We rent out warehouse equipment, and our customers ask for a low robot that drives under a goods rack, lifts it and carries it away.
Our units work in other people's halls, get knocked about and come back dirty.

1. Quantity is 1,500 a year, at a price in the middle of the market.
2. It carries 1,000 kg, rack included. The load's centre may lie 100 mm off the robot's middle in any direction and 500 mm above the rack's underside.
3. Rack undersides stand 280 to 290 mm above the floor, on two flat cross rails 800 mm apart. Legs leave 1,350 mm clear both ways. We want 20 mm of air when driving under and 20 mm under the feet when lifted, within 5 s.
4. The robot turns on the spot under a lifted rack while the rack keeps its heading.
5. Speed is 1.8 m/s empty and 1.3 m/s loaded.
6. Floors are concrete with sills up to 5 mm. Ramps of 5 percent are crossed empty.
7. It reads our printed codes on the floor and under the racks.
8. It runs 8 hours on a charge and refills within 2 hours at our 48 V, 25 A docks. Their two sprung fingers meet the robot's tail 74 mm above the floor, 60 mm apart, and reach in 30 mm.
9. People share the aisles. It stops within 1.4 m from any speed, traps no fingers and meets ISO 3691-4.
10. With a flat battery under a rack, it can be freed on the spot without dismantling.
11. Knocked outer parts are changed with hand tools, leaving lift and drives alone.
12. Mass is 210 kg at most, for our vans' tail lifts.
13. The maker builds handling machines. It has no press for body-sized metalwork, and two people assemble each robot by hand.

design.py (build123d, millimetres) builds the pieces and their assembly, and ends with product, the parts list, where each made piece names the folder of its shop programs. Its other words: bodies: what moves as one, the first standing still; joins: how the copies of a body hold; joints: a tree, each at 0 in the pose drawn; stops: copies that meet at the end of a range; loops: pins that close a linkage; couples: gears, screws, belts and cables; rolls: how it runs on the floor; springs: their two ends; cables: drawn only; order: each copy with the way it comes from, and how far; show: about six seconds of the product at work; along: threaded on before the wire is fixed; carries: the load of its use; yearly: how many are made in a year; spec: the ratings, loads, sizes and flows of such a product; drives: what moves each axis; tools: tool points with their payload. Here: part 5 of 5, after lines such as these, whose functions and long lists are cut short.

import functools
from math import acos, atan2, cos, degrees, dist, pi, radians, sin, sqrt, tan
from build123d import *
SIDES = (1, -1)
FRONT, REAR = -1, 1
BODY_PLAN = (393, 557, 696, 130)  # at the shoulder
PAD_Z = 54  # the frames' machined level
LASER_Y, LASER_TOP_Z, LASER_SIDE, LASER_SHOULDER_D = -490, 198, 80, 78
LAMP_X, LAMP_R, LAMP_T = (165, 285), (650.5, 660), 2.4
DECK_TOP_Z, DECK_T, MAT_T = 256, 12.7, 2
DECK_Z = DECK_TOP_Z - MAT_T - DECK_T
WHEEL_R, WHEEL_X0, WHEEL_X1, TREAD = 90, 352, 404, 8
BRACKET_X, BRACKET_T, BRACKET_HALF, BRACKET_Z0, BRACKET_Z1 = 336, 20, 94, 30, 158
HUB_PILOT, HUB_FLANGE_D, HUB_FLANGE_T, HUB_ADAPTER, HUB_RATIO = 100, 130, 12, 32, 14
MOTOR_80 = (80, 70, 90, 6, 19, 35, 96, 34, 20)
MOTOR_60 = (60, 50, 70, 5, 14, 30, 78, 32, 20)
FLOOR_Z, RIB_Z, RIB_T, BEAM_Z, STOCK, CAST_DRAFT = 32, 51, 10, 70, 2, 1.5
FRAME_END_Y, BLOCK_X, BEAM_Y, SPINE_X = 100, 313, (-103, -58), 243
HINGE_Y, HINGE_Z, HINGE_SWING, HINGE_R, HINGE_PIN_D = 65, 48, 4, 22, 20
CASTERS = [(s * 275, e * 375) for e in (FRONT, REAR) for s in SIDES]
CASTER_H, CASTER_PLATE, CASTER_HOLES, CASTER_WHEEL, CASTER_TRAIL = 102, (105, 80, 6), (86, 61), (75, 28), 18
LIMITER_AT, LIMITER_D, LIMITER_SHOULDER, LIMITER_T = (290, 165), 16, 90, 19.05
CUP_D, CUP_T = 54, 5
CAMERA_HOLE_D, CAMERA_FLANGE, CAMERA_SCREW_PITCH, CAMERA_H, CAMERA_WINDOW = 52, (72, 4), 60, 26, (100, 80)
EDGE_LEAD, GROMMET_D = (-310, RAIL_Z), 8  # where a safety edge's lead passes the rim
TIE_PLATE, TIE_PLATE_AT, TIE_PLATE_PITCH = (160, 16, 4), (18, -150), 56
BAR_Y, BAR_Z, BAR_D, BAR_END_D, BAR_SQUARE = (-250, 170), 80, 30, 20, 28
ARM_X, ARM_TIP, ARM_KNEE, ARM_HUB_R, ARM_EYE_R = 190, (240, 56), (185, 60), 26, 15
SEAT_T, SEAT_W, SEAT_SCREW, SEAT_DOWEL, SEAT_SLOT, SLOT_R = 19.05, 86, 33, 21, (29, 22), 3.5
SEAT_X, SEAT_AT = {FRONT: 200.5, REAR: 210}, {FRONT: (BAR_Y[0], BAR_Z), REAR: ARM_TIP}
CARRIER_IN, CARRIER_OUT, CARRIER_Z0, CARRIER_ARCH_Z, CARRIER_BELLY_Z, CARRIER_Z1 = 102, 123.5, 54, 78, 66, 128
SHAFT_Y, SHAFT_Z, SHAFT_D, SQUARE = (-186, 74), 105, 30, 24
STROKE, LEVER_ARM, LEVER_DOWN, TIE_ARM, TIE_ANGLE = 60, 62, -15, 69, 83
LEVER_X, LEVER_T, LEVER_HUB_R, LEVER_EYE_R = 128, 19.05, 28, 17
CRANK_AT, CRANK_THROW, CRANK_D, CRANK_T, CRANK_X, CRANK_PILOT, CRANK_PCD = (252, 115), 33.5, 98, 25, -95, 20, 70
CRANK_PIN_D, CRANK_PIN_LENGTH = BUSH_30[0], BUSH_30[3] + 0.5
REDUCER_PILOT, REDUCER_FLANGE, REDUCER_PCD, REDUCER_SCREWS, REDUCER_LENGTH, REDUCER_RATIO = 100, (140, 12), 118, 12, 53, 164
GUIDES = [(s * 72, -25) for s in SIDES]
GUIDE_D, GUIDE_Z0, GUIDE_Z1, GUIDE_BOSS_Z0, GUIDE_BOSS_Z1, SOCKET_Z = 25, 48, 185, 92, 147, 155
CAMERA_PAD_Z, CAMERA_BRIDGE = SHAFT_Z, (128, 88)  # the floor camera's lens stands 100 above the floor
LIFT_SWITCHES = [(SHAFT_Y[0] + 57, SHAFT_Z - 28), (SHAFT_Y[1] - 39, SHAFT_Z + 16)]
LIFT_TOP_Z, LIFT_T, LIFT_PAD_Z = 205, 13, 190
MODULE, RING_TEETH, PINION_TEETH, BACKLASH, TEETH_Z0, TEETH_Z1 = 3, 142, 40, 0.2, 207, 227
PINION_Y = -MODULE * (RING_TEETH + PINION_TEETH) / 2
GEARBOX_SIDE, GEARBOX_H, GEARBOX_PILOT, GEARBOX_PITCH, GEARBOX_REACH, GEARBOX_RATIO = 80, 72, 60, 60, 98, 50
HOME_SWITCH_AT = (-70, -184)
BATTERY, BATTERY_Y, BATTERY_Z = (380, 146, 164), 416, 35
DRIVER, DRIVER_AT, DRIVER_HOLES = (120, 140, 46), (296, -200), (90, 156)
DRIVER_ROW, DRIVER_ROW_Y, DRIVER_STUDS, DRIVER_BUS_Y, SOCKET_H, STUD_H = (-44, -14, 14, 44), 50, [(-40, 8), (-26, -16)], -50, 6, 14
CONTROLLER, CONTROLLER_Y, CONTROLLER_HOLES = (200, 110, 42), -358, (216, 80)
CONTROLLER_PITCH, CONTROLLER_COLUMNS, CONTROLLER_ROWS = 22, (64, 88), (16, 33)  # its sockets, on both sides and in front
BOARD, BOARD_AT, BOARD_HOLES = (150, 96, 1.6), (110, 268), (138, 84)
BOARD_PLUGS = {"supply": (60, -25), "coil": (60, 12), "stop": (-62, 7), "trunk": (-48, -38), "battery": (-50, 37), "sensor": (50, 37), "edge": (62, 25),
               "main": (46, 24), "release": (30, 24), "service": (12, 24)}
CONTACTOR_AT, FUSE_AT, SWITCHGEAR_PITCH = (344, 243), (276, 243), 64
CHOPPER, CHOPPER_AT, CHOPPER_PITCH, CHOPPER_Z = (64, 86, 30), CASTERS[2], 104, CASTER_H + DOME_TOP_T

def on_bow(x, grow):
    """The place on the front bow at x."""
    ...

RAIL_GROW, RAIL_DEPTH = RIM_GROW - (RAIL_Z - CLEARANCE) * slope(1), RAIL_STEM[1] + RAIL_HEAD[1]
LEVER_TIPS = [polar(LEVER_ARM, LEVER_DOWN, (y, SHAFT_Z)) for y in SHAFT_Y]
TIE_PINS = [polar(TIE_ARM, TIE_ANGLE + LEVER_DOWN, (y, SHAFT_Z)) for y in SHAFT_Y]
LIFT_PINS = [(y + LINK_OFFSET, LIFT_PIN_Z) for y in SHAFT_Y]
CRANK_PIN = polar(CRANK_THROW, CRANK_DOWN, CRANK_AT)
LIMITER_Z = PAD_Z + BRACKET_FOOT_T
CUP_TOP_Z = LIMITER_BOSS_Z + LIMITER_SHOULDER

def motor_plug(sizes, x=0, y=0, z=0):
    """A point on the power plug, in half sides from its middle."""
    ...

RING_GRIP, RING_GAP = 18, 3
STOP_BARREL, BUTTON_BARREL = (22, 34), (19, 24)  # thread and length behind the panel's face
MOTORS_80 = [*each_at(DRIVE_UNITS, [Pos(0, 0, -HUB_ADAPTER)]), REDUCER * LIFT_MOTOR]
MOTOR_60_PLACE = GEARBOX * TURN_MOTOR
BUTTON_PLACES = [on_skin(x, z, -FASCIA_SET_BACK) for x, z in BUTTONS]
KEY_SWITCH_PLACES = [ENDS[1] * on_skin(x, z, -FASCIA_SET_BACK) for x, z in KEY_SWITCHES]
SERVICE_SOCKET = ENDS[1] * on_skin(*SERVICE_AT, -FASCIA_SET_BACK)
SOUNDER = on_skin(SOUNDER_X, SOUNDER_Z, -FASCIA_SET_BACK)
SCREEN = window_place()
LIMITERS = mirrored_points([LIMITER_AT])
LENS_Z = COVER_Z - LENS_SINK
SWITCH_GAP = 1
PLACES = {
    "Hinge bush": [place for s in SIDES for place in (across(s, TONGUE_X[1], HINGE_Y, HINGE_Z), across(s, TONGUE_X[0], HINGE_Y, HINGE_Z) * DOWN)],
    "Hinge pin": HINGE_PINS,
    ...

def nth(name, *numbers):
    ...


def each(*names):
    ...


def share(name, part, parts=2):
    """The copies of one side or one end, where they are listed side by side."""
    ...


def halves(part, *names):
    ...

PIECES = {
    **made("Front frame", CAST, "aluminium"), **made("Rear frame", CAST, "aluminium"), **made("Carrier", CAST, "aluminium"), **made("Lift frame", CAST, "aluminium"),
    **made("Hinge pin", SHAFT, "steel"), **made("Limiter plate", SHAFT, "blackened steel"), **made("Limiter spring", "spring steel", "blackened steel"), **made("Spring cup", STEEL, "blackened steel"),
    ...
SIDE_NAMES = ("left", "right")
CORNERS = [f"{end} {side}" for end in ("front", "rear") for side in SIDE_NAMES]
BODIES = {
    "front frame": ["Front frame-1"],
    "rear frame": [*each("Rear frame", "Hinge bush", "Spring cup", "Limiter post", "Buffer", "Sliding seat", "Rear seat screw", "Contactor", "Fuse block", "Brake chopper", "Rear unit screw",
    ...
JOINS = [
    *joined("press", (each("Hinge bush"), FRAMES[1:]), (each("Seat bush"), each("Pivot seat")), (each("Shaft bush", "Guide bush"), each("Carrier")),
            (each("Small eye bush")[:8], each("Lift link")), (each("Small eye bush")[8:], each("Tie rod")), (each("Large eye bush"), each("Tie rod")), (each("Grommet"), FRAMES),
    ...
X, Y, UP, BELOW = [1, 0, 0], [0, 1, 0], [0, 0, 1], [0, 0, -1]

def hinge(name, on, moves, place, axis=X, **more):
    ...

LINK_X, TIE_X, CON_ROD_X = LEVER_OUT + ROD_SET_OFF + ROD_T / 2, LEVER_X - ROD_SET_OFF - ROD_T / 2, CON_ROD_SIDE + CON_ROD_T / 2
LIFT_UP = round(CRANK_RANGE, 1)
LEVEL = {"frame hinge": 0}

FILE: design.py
CARRIER_SWING = HINGE_SWING * (ARM_TIP[0] - HINGE_Y) / (ARM_TIP[0] - BAR_Y[0])
SLIDE_X = SEAT_X[REAR] + SEAT_T / 2


def block_travel(swing):
    """How far a slide block moves back in its seat at that swing of the hinge."""
    pivot = Vector(BAR_Y[0] - HINGE_Y, BAR_Z - HINGE_Z).rotate(Axis.Z, -swing) + Vector(HINGE_Y, HINGE_Z)
    return round(pivot.X + sqrt(dist(SEAT_AT[FRONT], ARM_TIP) ** 2 - (pivot.Y - ARM_TIP[1]) ** 2) - ARM_TIP[0], 2)


CORNER_LINKS = [(corner, SIDES[k % 2], k // 2) for k, corner in enumerate(CORNERS)]
JOINTS = [
    *[hinge(f"{side} wheel", "front frame", f"{side} wheel", (s * (WHEEL_X0 + WHEEL_X1) / 2, 0, WHEEL_R)) for s, side in zip(SIDES, SIDE_NAMES)],
    *[hinge(f"{side} rotor", "front frame", f"{side} rotor", (s * (BRACKET_X - HUB_ADAPTER), 0, WHEEL_R)) for s, side in zip(SIDES, SIDE_NAMES)],
    # The hinge keeps all six wheels down at the foot and the crest of a 3 degree ramp (3.6 degrees of swing) and on a 10 mm sill (3.7); rubber buffers end its swing.
    hinge("frame hinge", "front frame", "rear frame", (0, HINGE_Y, HINGE_Z), range=[-HINGE_SWING, HINGE_SWING], holds_by="load"),
    *[hinge(f"{corner} swivel", f"{corner.split()[0]} frame", f"{corner} swivel", (x, y, 89), UP) for corner, (x, y) in zip(CORNERS, CASTERS)],
    *[hinge(f"{corner} caster", f"{corner} swivel", f"{corner} caster", (x, y + CASTER_TRAIL, CASTER_WHEEL[0] / 2)) for corner, (x, y) in zip(CORNERS, CASTERS)],
    hinge("carrier pivot", "front frame", "carrier", (0, BAR_Y[0], BAR_Z), range=[-CARRIER_SWING, CARRIER_SWING]),
    *[{"name": f"{side} slide block", "type": "slide", "on": "rear frame", "moves": f"{side} slide block", "at": [s * SLIDE_X, *ARM_TIP], "axis": Y,
       "range": [block_travel(-HINGE_SWING), block_travel(HINGE_SWING)]} for s, side in zip(SIDES, SIDE_NAMES)],
    hinge("lift crank", "carrier", "crank", (CRANK_X, *CRANK_AT), range=[0, LIFT_UP], after=LEVEL),
    hinge("lift rotor", "carrier", "lift rotor", (-CARRIER_OUT - REDUCER_LENGTH, *CRANK_AT)),
    hinge("crank pin", "crank", "connecting rod", (CON_ROD_X, *CRANK_PIN)),
    *[hinge(f"{end} levers", "carrier", f"{end} levers", (0, y, SHAFT_Z)) for end, y in zip(("front", "rear"), SHAFT_Y)],
    *[hinge(f"{side} tie rod", "rear levers", f"{side} tie rod", (s * TIE_X, *TIE_PINS[1])) for s, side in zip(SIDES, SIDE_NAMES)],
    *[hinge(f"{corner} link", f"{corner.split()[0]} levers", f"{corner} link", (s * LINK_X, *LEVER_TIPS[end])) for corner, s, end in CORNER_LINKS],
    {"name": "lift", "type": "slide", "on": "carrier", "moves": "lift", "at": [*GUIDES[0], GUIDE_BOSS_Z1], "axis": UP, "range": [0, STROKE], "after": LEVEL},
    hinge("deck", "lift", "deck", (0, 0, DECK_Z), UP),
    hinge("pinion", "lift", "pinion", (0, PINION_Y, LIFT_PAD_Z), UP),
    hinge("turn rotor", "lift", "turn rotor", MOTOR_60_PLACE.position, Y),
]
LOOPS = [
    *[{"between": [f"{side} slide block", "carrier"], "at": [s * SLIDE_X, *ARM_TIP], "axis": X} for s, side in zip(SIDES, SIDE_NAMES)],
    {"between": ["connecting rod", "rear levers"], "at": [CON_ROD_X, *TIE_PINS[1]], "axis": X},
    *[{"between": [f"{side} tie rod", "front levers"], "at": [s * TIE_X, *TIE_PINS[0]], "axis": X} for s, side in zip(SIDES, SIDE_NAMES)],
    *[{"between": [f"{corner} link", "lift"], "at": [s * LINK_X, *LIFT_PINS[end]], "axis": X} for corner, s, end in CORNER_LINKS],
]
COUPLES = [
    *[{"follows": f"{side} rotor", "drive": f"{side} wheel", "ratio": -HUB_RATIO, "between": [f"Hub input-{k + 1}", f"Hub drum-{k + 1}"], "unit": True} for k, side in enumerate(SIDE_NAMES)],
    {"follows": "lift rotor", "drive": "lift crank", "ratio": -REDUCER_RATIO, "between": ["Reducer input-1", "Reducer output-1"], "unit": True},
    {"follows": "pinion", "drive": "deck", "ratio": -RING_TEETH / PINION_TEETH, "between": ["Pinion-1", "Outer ring-1"]},
    {"follows": "turn rotor", "drive": "pinion", "ratio": GEARBOX_RATIO, "between": ["Gearbox input-1", "Gearbox output-1"], "unit": True},
]
MOTOR_SPEED, TORQUE_80, TORQUE_60 = 3000 * 6, 3.2, 1.27  # degrees a second; rated N m
TURN_RATIO = GEARBOX_RATIO * RING_TEETH / PINION_TEETH


def drive(joint, by, torque, ratio, efficiency, overload):
    rated = torque * ratio * efficiency
    return {"joint": joint, "by": by, "rated": round(rated), "peak": round(rated * overload), "speed": round(MOTOR_SPEED / ratio), "brake": True}


DRIVES = [
    *[drive(f"{side} wheel", [f"Servo stator-{k + 1}", f"Servo rotor-{k + 1}"], TORQUE_80, HUB_RATIO, 0.95, 3) for k, side in enumerate(SIDE_NAMES)],
    drive("lift crank", ["Servo stator-3", "Servo rotor-3"], TORQUE_80, REDUCER_RATIO, 0.8, 1.45),  # the driver holds the peak to what the reducer bears
    drive("deck", ["Turn stator-1", "Turn rotor-1"], TORQUE_60, TURN_RATIO, 0.85, 2),
]


def put(copies, way=UP, travel=60):
    return {"put": copies, "from": list(way), "travel": travel}


def in_turn(copies, way=UP, travel=60):
    return [put([copy], way, travel) for copy in copies]


def from_sides(copies, travel, sign=1):
    """Copies that are listed left, right, left, right, each from its own side."""
    return [put(copies[k::2], [s * sign, 0, 0], travel) for k, s in enumerate(SIDES)]


def group(name, steps, way=UP, travel=250):
    return [{"group": name, "steps": steps}, put([f"@{name}"], way, travel)]


def first(*copies):
    return {"put": list(copies)}


def servo(number):
    return [f"Servo {part}-{number}" for part in ("stator", "brake", "encoder", "rotor")]


def normal(place, sign=1):
    return [round(sign * value, 4) for value in (place * Pos(0, 0, 1)).position - place.position]


def drive_unit_steps(k):
    out, inward, number = [SIDES[k], 0, 0], [-SIDES[k], 0, 0], k + 1
    return group(f"{SIDE_NAMES[k]} drive unit", [
        first(f"Drive bracket-{number}"), put(halves(k, "Hub spindle", "Hub drum", "Hub input", "Hub clamp screw"), out), put(share("Hub screw", k), inward, 200),
        put(servo(number), inward, 100), put(share("Servo screw", k, 3), inward, 170),
        *group(f"{SIDE_NAMES[k]} wheel", [first(f"Wheel rim-{number}"), {"put": [f"Tyre-{number}"], "in_place": "poured"}], out, 70),
        put(share("Rim screw", k), out), put(share("Wheel cap", k), out, 20), put(share("Cap screw", k), out, 20), put(share("Reflector", k), out, 10)])


def bushed(name, rod_copy, bushes, way):
    return {"group": name, "steps": [first(rod_copy), put(bushes, way, 30)]}

def end_skin_steps(k):
    end, out, turn = ("Front", "Rear")[k], [0, 2 * k - 1, 0], 1 - 2 * k
    screws, stop = share("Rim tab screw", k), PLACES["Stop button"][k]
    fitted = [put(share("Stop collar", k), normal(stop)), put(share("Stop button", k), normal(stop)), put(share("Stop button nut", k), normal(stop, -1))]
    if k == 0:
        fitted += [put([copy], normal(place)) for name in ("Push button", "Push button nut") for copy, place in zip(each(name), PLACES[name])]
        fitted.append(put(["Sounder-1"], normal(SOUNDER, -1), 30))
    else:
        fitted += [put([copy], normal(place)) for name in ("Key switch", "Key switch nut") for copy, place in zip(each(name), PLACES[name])]
        fitted += [put(["Service socket-1"], normal(SERVICE_SOCKET)), put(["Service socket nut-1"], normal(SERVICE_SOCKET, -1))]
    rail_screws = [put([copy], normal(place), 30) for copy, place in zip(each("Rail screw"), PLACES["Rail screw"]) if copy in share("Rail screw", k)]
    return [
        put(share("Bumper rail", k), out, 300), *rail_screws, put(share("Contact strip", k), out, 300), put(share("Bumper", k), out, 300),
        put(share("Left skirt", k), [turn, 0, 0]), put(share("Right skirt", k), [-turn, 0, 0]),
        *group(f"{end} fascia".lower(), [first(f"{end} fascia-1"), *fitted], out, 120),
        put(halves(k, "Left trim", "Right trim"), UP, 200), put(screws, UP, 200), put(share("Cover spacer", k), UP, 200),
        *group(f"{end} shell".lower(), [first(f"Shell-{k + 1}"), put(share("Nose window", k), out, 20), *([put(["Screen-1"], normal(SCREEN, -1), 30)] if k == 0 else [])]),
        put(share("Shell screw", k))]


MINUS_X, MINUS_Y = [-1, 0, 0], [0, -1, 0]
# Service. The main switch, the brake release and the service socket are on the rear fascia, and the socket's supply does what the battery can't.
# The deck is turned, by its motor or by hand with the release held, until its window stands over a cover's screw; the rear cover then draws off backward, with the deck up or down, and bares the fuses.
# The battery's front screws are reached through the window too. With the rear shell, its spacers, the fascia and the charging block off, the battery is lifted 30 and drawn out backward.
ORDER = [
    first("Front frame-1"), put([*each("Bracket dowel"), *share("Seat dowel", 0)]),
    *group("rear frame", [first("Rear frame-1"), put(nth("Hinge bush", 1, 4), X, 20), put(nth("Hinge bush", 2, 3), MINUS_X, 20), put(share("Seat dowel", 1))], UP, 120),
    *from_sides(each("Hinge pin"), 66, -1), *from_sides(each("Keeper screw")[:2], 30, -1),
    *[put(nth("Caster plate", k) + nth("Caster fork", k) + nth("Caster wheels", k), BELOW, 110) for k in range(1, 5)], put(each("Caster screw"), BELOW, 120),
    put(["Tie plate-1"]), put(each("Tie plate screw")), put(each("Grommet"), MINUS_X, 12),
    *drive_unit_steps(0), *drive_unit_steps(1), put(each("Bracket screw"), UP, 150),
    put(share("Buffer", 0)), {"put": each("Limiter plate"), "path": [[0, 45, 0], [0, 0, 120]]}, put(each("Limiter screw"), UP, 150), put(each("Limiter spring"), UP, 120),
    *[step for k in (1, 2) for step in group(f"limiter post {k}", [first(f"Limiter post-{k}"), put([f"Spring cup-{k}"], BELOW, 120), put([f"Buffer-{k + 2}"], BELOW, 80)], UP, 150)],
    put(each("Servo driver", "Controller", "Contactor", "Fuse block", "Brake chopper", "Power board"), UP, 120),
    *group("sensors", [first("Sensor bracket-1"), put(["Laser scanner-1"]), put(each("Laser screw"), BELOW)]),
    put(each("Front unit screw", "Rear unit screw", "Board screw"), UP, 180),
    *group("charger", [first("Charging block-1"), put(each("Charging contact"), Y, 20), put(each("Contact screw"), Y, 70), *[put(share("Contact nut", k), MINUS_Y, 20) for k in range(2)],
                       put(["Terminal cover-1"], MINUS_Y, 20), put(each("Terminal cover screw"), MINUS_Y, 20)]),
    put(["Rear sensor-1"]), put(each("Charger screw"), UP, 100), put(["Battery-1"], UP, 200), put(each("Battery screw"), UP, 180),
    *group("lift", [
        first("Carrier-1"), *from_sides(each("Shaft bush"), 30), put(each("Guide bush")), put(each("Lift switch"), MINUS_X), put(nth("Switch nut", 1, 2), X, 30),
        put(["Camera-1"]), put(share("Camera screw", 0)), put(each("Carrier bar", "Square bar"), X, 400), put(each("Set screw")),
        put(each("Reducer case", "Reducer output", "Reducer input", "Reducer clamp screw"), MINUS_X), put(each("Reducer screw"), MINUS_X, 80),
        put(["Crank-1"], X, 40), put(each("Crank screw"), X),
        put(each("Lever shaft"), X, 300),
        {"group": "cross bar", "steps": [first("Cross bar-1"), bushed("connecting rod", "Connecting rod-1", each("Rod bush"), MINUS_X), put(["@connecting rod"], MINUS_X, 120)]},
        {"put": ["@cross bar"], "path": [[CRANK_PIN_LENGTH + 2, 0, 0], [0, 0, 100]]}, *in_turn(each("Crank washer", "Crank pin screw"), X, 30),
        *[step for k, s in enumerate(SIDES) for step in group(f"front lever {k + 1}", [
            first(f"Tie rod-{k + 1}"), put([f"Small eye bush-{k + 9}", f"Large eye bush-{k + 1}"], [s, 0, 0], 30), put([f"Front lever-{k + 1}"], [s, 0, 0], 30),
            put([f"Link pin-{k + 5}"], [-s, 0, 0], 50)], [s, 0, 0], 60)],
        *from_sides(each("Rear lever"), 30), *from_sides([*each("Shaft washer"), *nth("End washer", 1, 2)], 20), *from_sides(each("Shaft screw", "End screw"), 40),
        *group("lift frame", [
            first("Lift frame-1"), put(each("Guide post"), BELOW), put(each("Guide screw")), *in_turn(["Home switch-1", "Switch nut-3"], BELOW), put(["Camera-2"], BELOW), put(share("Camera screw", 1), BELOW),
            *group("turn drive", [first(*each("Gearbox case", "Gearbox output", "Gearbox input", "Gearbox clamp screw")), put(each("Turn stator", "Turn brake", "Turn encoder", "Turn rotor"), Y),
                                  put(each("Turn servo screw"), Y, 150)], BELOW, 100),
            put(each("Gearbox screw")),
            *group("slewing ring", [first(*each("Inner ring", "Outer ring")), put(share("Ring dowel", 0), BELOW, 20), put(share("Ring dowel", 1), UP, 20)]), put(each("Ring screw")),
            *in_turn(["Pinion-1", "End washer-3", "Pinion screw-1"]), put(each("Shroud spacer"))], UP, 200),
        *[step for k, (corner, s, _) in enumerate(CORNER_LINKS) for step in (
            bushed(f"{corner} link", f"Lift link-{k + 1}", nth("Small eye bush", 2 * k + 1, 2 * k + 2), [-s, 0, 0]), put([f"@{corner} link"], BELOW, 60))],
        *from_sides(each("Link pin")[:4], 90), *from_sides(each("Lift pin"), 70), *from_sides(each("Keeper screw")[2:], 30),
        *[step for k, s in enumerate(SIDES) for step in (bushed(f"seat {k + 1}", f"Pivot seat-{k + 1}", [f"Seat bush-{k + 1}"], [-s, 0, 0]), put([f"@seat {k + 1}"], [s, 0, 0], 30))],
        *[step for k, s in enumerate(SIDES) for step in group(f"trailing arm {k + 1}", [
            first(f"Trailing arm-{k + 1}"), *in_turn([f"Sliding seat-{k + 1}", f"Slide block-{k + 1}", f"Arm pin-{k + 1}"], [s, 0, 0], 50)], [s, 0, 0], 40)],
        *from_sides(each("Bar washer"), 20), *from_sides(each("Bar screw"), 40)]),
    put(each("Seat screw", "Rear seat screw"), UP, 200), {"put": servo(3), "path": [[-40, 0, 0], [0, 0, 150]]}, put(share("Servo screw", 2, 3), MINUS_X, 170),
    put(["Camera cover-1"]), put(["Shroud-1"], UP, 160), put(each("Shroud screw")),
    *end_skin_steps(0), *end_skin_steps(1), *[{"put": [copy], "path": [[s * 9, 0, 0], [0, 0, 200]]} for s, copy in zip(SIDES, each("Wheel collar"))], put(each("Collar screw")),
    put(["Rear cover-1"], UP, 120), *group("front cover", [first("Front cover-1"), put(each("Lamp lens"), UP, 20), put(each("Lamp"), BELOW, 20)], UP, 120),
    put(each("Cover screw"), UP, 100),
    put(["Deck-1"]), put(each("Deck screw")), put(["Deck mat-1"], UP, 20),
]


def cable(d, colour, *way):
    """A cable along straight runs with round bends; a body's name in the way tells what carries the corners after it."""
    corners = []
    for item in way:
        if isinstance(item, str):
            body = item
        else:
            corners.append((body, Vector(item)))
    runs = [(b - a).normalized() for (_, a), (_, b) in zip(corners, corners[1:])]
    points = [(*corners[0], runs[0])]
    for (body, corner), before, after in zip(corners[1:], runs, runs[1:]):
        half = radians(before.get_angle(after)) / 2
        radius = 3.2 * d if half > 0.5 else 4 * d
        lead = radius * tan(half)
        points += [(body, corner - before * lead, before), (body, corner + (after - before).normalized() * (radius / cos(half) - radius), (before + after).normalized()),
                   (body, corner + after * lead, after)]
    points.append((*corners[-1], runs[-1]))
    return {"d": d, "finish": f"{colour} rubber", "through": [[body, [round(v, 1) for v in point], [round(v, 3) for v in run]] for body, point, run in points]}


def socket_on_board(name, height=9):
    x, y = BOARD_PLUGS[name]
    return BOARD_AT[0] + x, BOARD_AT[1] + y, PAD_Z + BOARD[2] + height


def into(socket, z):
    """The last corner above an upright socket, and the socket."""
    return (*socket[:2], z), socket


def out_of(socket, z):
    return socket, (*socket[:2], z)


def driver_socket(side, x, y, height=SOCKET_H):
    return side * (DRIVER_AT[0] + x), DRIVER_AT[1] + y, PAD_Z + DRIVER[2] + height


def behind(place, *depths):
    return [(place * Pos(0, 0, -depth)).position for depth in depths]


def on_motor(place, sizes, **face):
    return (place * Pos(motor_plug(sizes, **face))).position


def side_socket(side, column, row, x):
    """The last corner beside the controller, and a socket in its side; columns count from the rear."""
    y, z = CONTROLLER_Y + (1 - column) * CONTROLLER_PITCH, PAD_Z + CONTROLLER_ROWS[row]
    return (side * x, y, z), (side * (CONTROLLER[0] / 2 + SOCKET_H), y, z)


def front_socket(side, column, row, y):
    x, z = side * CONTROLLER_COLUMNS[column], PAD_Z + CONTROLLER_ROWS[row]
    return (x, y, z), (x, CONTROLLER_Y - CONTROLLER[1] / 2 - SOCKET_H, z)


def under_front_bar(lane, y, x, column, row=0):
    """From the middle, over the drivers' supply, under the front bar and out round the controller's corner."""
    side = 1 if lane > 0 else -1
    return (lane, -200, 64), (lane, -244, 58), (lane, y, 58), (side * x, y, 58), *side_socket(side, column, row, x)


def beside_stud(side, k, lane):
    """From the side of a driver's stud down beside the shroud."""
    x, y, z = driver_socket(side, *DRIVER_STUDS[k], STUD_H - 5)
    return (x - side * 6, y, z), (side * 226, lane, z), (side * 226, lane, 55)


def slack(upper, lower, reach):
    """A free loop from a tie on the lift to the tie plate, long enough for the whole stroke."""
    return "lift", upper, (upper[0], reach, upper[2]), FRONT_BODY, (lower, reach, BEAM_Z + 9), (lower, BEAM_Y[0] - 12, BEAM_Z + 9), (lower, TIE_PLATE_AT[1], 60)


FRONT_BODY, REAR_BODY = "front frame", "rear frame"
ROW = {side: [driver_socket(side, x, DRIVER_ROW_Y) for x in DRIVER_ROW] for side in SIDES}
PLUS, MINUS = (driver_socket(1, *stud, STUD_H) for stud in DRIVER_STUDS)
FUSE_IN, FUSE_OUT, BAR_IN, BAR_OUT = ((FUSE_AT[0] + x, FUSE_AT[1] + y, PAD_Z + 44) for x in (10, -10) for y in (16, -16))
CONTACTOR_IN, CONTACTOR_OUT = ((CONTACTOR_AT[0] + x, CONTACTOR_AT[1], PAD_Z + 70) for x in (-12, 12))
CHOPPER_PLUS, CHOPPER_MINUS = ((CHOPPER_AT[0] + s * 20, CHOPPER_AT[1] - CHOPPER[1] / 2 - SOCKET_H, CHOPPER_Z + 19) for s in SIDES)
EDGE_X, EDGE_Y, EDGE_Z = BODY_PLAN[0] + RAIL_GROW + RAIL_DEPTH, -EDGE_LEAD[0], EDGE_LEAD[1]
SWITCH_TAIL, SCREEN_PLUG = 40 + SWITCH_GAP - LEVER_X, (SCREEN * Pos(54, 0, -11)).position
BATTERY_FRONT = BATTERY_Y - BATTERY[1] / 2
REAR_STOP = behind(PLACES["Stop button"][1], STOP_BARREL[1], STOP_BARREL[1] + 14)
WHEEL_PLUGS = {s: on_motor(place, MOTOR_80, x=-s) for s, place in zip(SIDES, MOTORS_80)}
LIFT_PLUG, TURN_PLUG = on_motor(MOTORS_80[2], MOTOR_80, y=1), on_motor(MOTOR_60_PLACE, MOTOR_60, y=1)
LAMP_LEADS = {s: (s * 180, on_bow(180, LAMP_R[0] + 1 - BODY_PLAN[2])[1], LENS_Z - LAMP_T) for s in SIDES}

# Rails
#   48 V, 50 A (150 A for seconds): battery (BMS) - 70 A fuse - contactor - left driver - right driver; 16 mm2 to the contactor, 10 mm2 on; return by the negative bar.
#     The brake chopper lies on this rail behind the contactor and holds it under 58 V when a full or switched-off battery takes no charge back.
#     It takes 5.6 kW there: a loaded stop gives back 1.9 kW and 1.3 kJ, and both drives at peak torque and full speed 5.4 kW.
#   48 V, 3 A: 5 A fuse in the fuse block - power board, ahead of the contactor. One fuse there feeds the converter through an overvoltage cut-off, another the drivers' logic and brakes,
#     by the trunk and the bus cables, so that they keep their position and their bus through a stop.
#   48 V, 25 A: charging contacts - battery's port, dead until docked.
#   48 V, 25 A from a hand charger: service socket - 30 A fuse and diode in the fuse block - main rail ahead of the contactor. It charges a flat pack and runs lift and deck without one.
#     The socket's second pair feeds the drivers' logic and brakes through a fuse and a diode of its own on the power board, whichever other fuse is blown. The diodes keep the socket's pins dead.
#   24 V, 2.4 A: power board's converter - contactor coil and rear sensor, and by the trunk the controller, which feeds its sensors, the lamps and the stop relays.
#   The main switch, on the rear fascia, closes the BMS's enable loop: with it open and the service socket empty, no rail is live.
# Drives (each motor has a power and brake cable and an encoder cable)
#   Left driver: left wheel 25 A (75 A peak) and deck rotation 11 A (22 A). Right driver: right wheel 25 A (75 A) and lift 25 A (36 A).
#   The 1 kW motors' cables have 4 x 4 mm2 and a brake pair, 12 across; the deck's has 4 x 1.5 mm2 and a brake pair, 9 across, made for flexing.
#   A bus cable from the controller brings each driver CAN, two safe-torque-off channels, the logic supply and the release line.
#   Each brake is lifted by its driver's safe brake output, and closes when either safe-torque-off channel drops.
# Stop circuit
#   Laser and safety edges: the motors brake the robot on the ramps of TRAVEL, which the controller picks by the lift switches and the drivers' safe limits keep;
#     at standstill torque goes off and the brakes close. The contactor stays shut.
#     Empty, a stop takes 1.2 m and a friction of 0.31 under the drive wheels; loaded, 1.1 m, 56 N m a wheel and 0.29, both with 0.1 s of response. The laser's field is 1.5 m long.
#     With 1000 kg 100 behind the middle and 500 over the raised deck, the front casters keep 770 N on the loaded start and the backward stop; they would lift at 1.15 m/s2, and the brakes alone give 1.0.
#   Stop buttons, in series in two loops to the controller's safe inputs: the same ramp, and after 1 s at most its delayed outputs drop safe torque off
#     and the board's two force-guided relays, whose contacts feed the contactor's coil in series.
#   The relays' break contacts and the contactor's mirror contact lie in one feedback loop, which must be shut before a front button can reset.
#   The release switch, a key that springs back, lifts the wheels' and the deck's brakes, never the lift's, from the logic supply with the contactor open, so that the robot can be pushed and its deck turned.
# Sensors and controls, each with its own cable
#   To the controller: laser, screen, both cameras, two lift switches, home switch, four buttons, sounder, two lamps, front stop button, front edge.
#   To the power board, and on by the trunk: battery data, rear sensor, rear stop button, rear edge, both key switches.
#   No fan: drivers, chopper and controller have fins, and the wheel bays let air through.
# Each cable ends in a keyed plug or a ring lug (the charging leads between two nuts), and no two of the power board's plugs are alike. The lift's four loops are tied above to the lift and below to the tie plate,
# and hang free between. Plugs, lugs and ties aren't drawn
CABLES = [
    cable(7.5, "red", REAR_BODY, (130, BATTERY_FRONT - 14, 135), (130, 280, 135), *into(FUSE_IN, 135)),
    cable(7.5, "black", REAR_BODY, (110, BATTERY_FRONT - 14, 124), (110, BAR_IN[1], 124), *into(BAR_IN, 124)),
    cable(7.5, "red", REAR_BODY, *out_of(FUSE_OUT, 152), *into(CONTACTOR_IN, 152)),
    cable(6, "red", REAR_BODY, *out_of(CONTACTOR_OUT, 186), (300, 180, 186), (268, 120, 186), FRONT_BODY, (263.5, 40, 186), (263.5, -20, 150), (263.5, -100, 150), *into(PLUS, 150)),
    cable(6, "black", REAR_BODY, *out_of(BAR_OUT, 176), (257, 190, 176), (255, 120, 176), FRONT_BODY, (255, 40, 176), (255, -20, 162), (272, -70, 162), (272, -130, 152), *into(MINUS, 152)),
    *[cable(6, colour, FRONT_BODY, *beside_stud(1, k, lane), *reversed(beside_stud(-1, k, lane))) for k, colour, lane in ((0, "red", -196), (1, "black", -203))],
    cable(5, "red", REAR_BODY, (CONTACTOR_OUT[0], CONTACTOR_OUT[1] + 5, 119), (CONTACTOR_OUT[0], 280, 124), (CHOPPER_PLUS[0], 300, CHOPPER_PLUS[2]), CHOPPER_PLUS),
    cable(5, "black", REAR_BODY, (BAR_IN[0], BAR_IN[1] + 5, 92), (BAR_IN[0], 284, 92), (CHOPPER_MINUS[0], 284, CHOPPER_MINUS[2]), CHOPPER_MINUS),
    *[cable(6, colour, REAR_BODY, (s * 34, 509.5, 74), (s * 80, 499, 74), (s * 95, 499, 74)) for s, colour in zip(SIDES, ("red", "black"))],
    # motors
    *[cable(12, "orange", FRONT_BODY, *out_of(ROW[s][2], 145), (ROW[s][2][0], -96, 145), (plug.X, -48, plug.Z), plug) for s, plug in WHEEL_PLUGS.items()],
    *[cable(5, "green", FRONT_BODY, *out_of(ROW[s][3], 123), (s * 340, -110, 123), (s * 305, -110, 123), (s * 305, -70, 104), (s * 164, -70, 104), (s * 164, -42, 128), (s * 164, -9, 128)) for s in SIDES],
    cable(12, "orange", FRONT_BODY, *out_of(ROW[-1][1], 145), (ROW[-1][1][0], -96, 145), (-257, -48, 139), (-257, 45, 139), "carrier", (LIFT_PLUG.X, 140, LIFT_PLUG.Z), LIFT_PLUG),
    cable(5, "green", FRONT_BODY, *out_of(ROW[-1][0], 153), (-254, -20, 153), (-254, 40, 186), "carrier", (-316.5, 211, 190), (-316.5, 211, CRANK_AT[1] + 9)),
    cable(9, "orange", "lift", TURN_PLUG, *slack((80, TURN_PLUG.Y, TURN_PLUG.Z), 76, -55), (76, -188, 57), (225, -182, 57), (225, -179, 136), *into(ROW[1][1], 136)),
    cable(5, "green", "lift", (36, -55, 160), (54, -55, 160), (54, -100, 178), (42, -140, 178), (42, -186, 178), *slack((94, -186, 178), 91, -55), (91, -173, 55), (224, -169, 54.5),
          (224, -167, 123), *into(ROW[1][0], 123)),
    *[cable(7, "violet", FRONT_BODY, *out_of(driver_socket(s, 0, DRIVER_BUS_Y), 133), (*way[0][:2], 133), *way) for s in SIDES for way in [side_socket(s, 0, 1, 150)]],
    # power board
    cable(5, "grey", REAR_BODY, *out_of((FUSE_AT[0] + 10, FUSE_AT[1], PAD_Z + 36), 110), *into(socket_on_board("supply"), 110)),
    cable(5, "grey", REAR_BODY, (CONTACTOR_AT[0] - 26, CONTACTOR_AT[1], 74), (301, CONTACTOR_AT[1], 74), (301, 280, 82), *into(socket_on_board("coil"), 82)),
    cable(4, "grey", REAR_BODY, (60, BATTERY_FRONT - 10, 130), *into(socket_on_board("battery"), 130)),
    cable(4, "grey", REAR_BODY, (50, 518, 130), (165, 518, 130), (198, 485, 130), (198, 305, 130), *into(socket_on_board("sensor"), 130)),
    cable(4, "yellow", REAR_BODY, *REAR_STOP, (REAR_STOP[1].X, REAR_STOP[1].Y, 130), (-198, 335, 130), (20, 335, 130), *into(socket_on_board("stop"), 130)),
    cable(4, "yellow", REAR_BODY, (EDGE_X, EDGE_Y, EDGE_Z), (350, EDGE_Y, EDGE_Z), (350, EDGE_Y, 100), (300, 293, 100), *into(socket_on_board("edge"), 100)),
    *[cable(3, "grey", REAR_BODY, *lead, (x, 460, lead[1].Z), (x, 460, z), (198, 440, z), (198, 312, z), *into(socket_on_board(name), z))
      for place, name, x, z in zip(KEY_SWITCH_PLACES, ("main", "release"), (240, 234), (124, 118)) for lead in [behind(place, BUTTON_BARREL[1], BUTTON_BARREL[1] + 10)]],
    # service socket
    *[cable(4, colour, REAR_BODY, *lead, (lead[1].X, lead[1].Y, 144), (x, 430, 144), (x, y, 144), *into((FUSE_AT[0] - 10, y, PAD_Z + 36), 144))
      for colour, s, x in (("red", -1, 229), ("black", 1, 222)) for y in [FUSE_AT[1] - 6 * s] for lead in [behind(SERVICE_SOCKET * Pos(5 * s, 3), STOP_BARREL[1], STOP_BARREL[1] + 14)]],
    cable(4, "grey", REAR_BODY, *behind(SERVICE_SOCKET * Pos(0, -5), STOP_BARREL[1], STOP_BARREL[1] + 22), (204, 456, 110), (204, 424, 121), (204, 345, 121), (204, 322, 106),
          (socket_on_board("service")[0], 322, 106), *into(socket_on_board("service"), 106)),
    cable(9, "grey", REAR_BODY, (62, 222, 59.5), (62, 206, 59.5), (58, 180, 52), (52, 140, 54), FRONT_BODY, (48, 60, 66), (48, -30, 77), (48, -116, 77), *under_front_bar(48, -285, 168, 1)),
    # controller
    cable(5, "blue", "carrier", (36, -10, CAMERA_PAD_Z + CAMERA_H - 7), (36, -62, 118), FRONT_BODY, (24, -68, 78), (24, -116, 77), *under_front_bar(24, -296, 138, 0)),
    cable(5, "blue", "lift", (-38, -10, LIFT_PAD_Z - CAMERA_H + 7), (-38, -45, 171), (-40, -80, 182), (-40, -164, 182), *slack((-40, -164, 148), -44, -58), *under_front_bar(-44, -292, 148, 1)),
    cable(4, "grey", "lift", (*HOME_SWITCH_AT, LIFT_TOP_Z + RING_GAP - SWITCH_GAP - 40), *slack((*HOME_SWITCH_AT, 148), -58, -58), *under_front_bar(-58, -286.5, 160, 2)),
    cable(4, "grey", "carrier", (SWITCH_TAIL, *LIFT_SWITCHES[0]), (-72, *LIFT_SWITCHES[0]), FRONT_BODY, *under_front_bar(-72, -281, 172, 1, 1)),
    cable(4, "grey", "carrier", (SWITCH_TAIL, *LIFT_SWITCHES[1]), (-72, *LIFT_SWITCHES[1]), FRONT_BODY, (-72, LIFT_SWITCHES[1][0], 76), (-42, 10, 76), (-42, -30, 76), (-30, -58, 76), (-30, -116, 76),
          *under_front_bar(-30, -297.5, 136, 0)),
    cable(5, "blue", FRONT_BODY, (LASER_SIDE / 2 + 4, LASER_Y, 122), (CONTROLLER_COLUMNS[0], LASER_Y, 122), *front_socket(1, 0, 1, LASER_Y)),
    cable(4, "grey", FRONT_BODY, SCREEN_PLUG, (88, SCREEN_PLUG.Y, SCREEN_PLUG.Z), (88, LASER_Y, SCREEN_PLUG.Z), *front_socket(1, 1, 1, LASER_Y)),
    *[cable(2, colour, FRONT_BODY, *lead, (lead[1].X, lead[1].Y, 122 + x), (112 + x, -452 - 2 * x, 122 + x), (112 + x, -452 - 2 * x, 70 + x), *[(px, py, pz + x) for px, py, pz in front_socket(1, 1, 0, -432)])
      for colour, x in (("red", 3), ("black", -3)) for lead in [behind(SOUNDER * Pos(x, 0), 16, 24 + x / 2)]],
    cable(4, "yellow", FRONT_BODY, *behind(PLACES["Stop button"][0], STOP_BARREL[1], STOP_BARREL[1] + 14), *side_socket(1, 2, 0, 150)),
    cable(4, "yellow", FRONT_BODY, (EDGE_X, -EDGE_Y, EDGE_Z), (350, -EDGE_Y, EDGE_Z), (350, -EDGE_Y, 122), (170, CONTROLLER_Y, 122), *side_socket(1, 1, 1, 170)),
    *[cable(3, "grey", FRONT_BODY, *behind(place, BUTTON_BARREL[1], BUTTON_BARREL[1] + 10), *front_socket(-1, 1 - k // 2, 1 - k % 2, (-448, -470)[k // 2])) for k, place in enumerate(BUTTON_PLACES)],
    *[cable(2, colour, FRONT_BODY, *out_of((x + s * off, y, z), 135), (s * (135 + off), CONTROLLER_Y - CONTROLLER_PITCH, 135), *[(px, py, pz - off) for px, py, pz in side_socket(s, 2, 1, 135 + off)])
      for s, (x, y, z) in LAMP_LEADS.items() for colour, off in (("red", 1.5), ("black", -1.5))],
]

product = {
    "name": "Low-profile lifting mobile robot, 1000 kg",
    "yearly": 1500,
    "pieces": PIECES,
    "bodies": BODIES,
    "joins": JOINS,
    "joints": JOINTS,
    "loops": LOOPS,
    "couples": COUPLES,
    "stops": [{"joint": "frame hinge", "at": HINGE_SWING, "between": ["Buffer-1", "Limiter plate-1"]},
              {"joint": "frame hinge", "at": -HINGE_SWING, "between": ["Buffer-3", "Limiter plate-1"]}],
    "springs": [{"copy": copy, "from": ["front frame", [*place, LIMITER_Z + LIMITER_T]], "to": ["rear frame", [*place, CUP_TOP_Z - CUP_T]]} for copy, place in zip(each("Limiter spring"), LIMITERS)],
    "drives": DRIVES,
    "tools": [{"on": "Deck-1", "at": [0, 0, DECK_TOP_Z], "payload_kg": 1000}],
    "rolls": {"along": MINUS_Y, "wheels": [*[[f"{side} wheel", f"Tyre-{k + 1}"] for k, side in enumerate(SIDE_NAMES)],
                                           *[[f"{corner} caster", f"Caster wheels-{k + 1}"] for k, corner in enumerate(CORNERS)]]},
    "cables": CABLES,
    "order": ORDER,
    "show": [{"move": {**move, **LEVEL}, "seconds": seconds} for move, seconds in (
        ({"roll": 400}, 1.2), ({"lift crank": LIFT_UP}, 1.5), ({"deck": 180}, 1.8), ({"roll": 0}, 1.2), ({"lift crank": 0}, 1.5))],
    "carries": [{"on": ["Deck mat-1"], "newtons": 9810}],
    "spec": {"size": [1150, 820, 256], "grams": 185000, "volts": 48, "run_hours": 8},
}
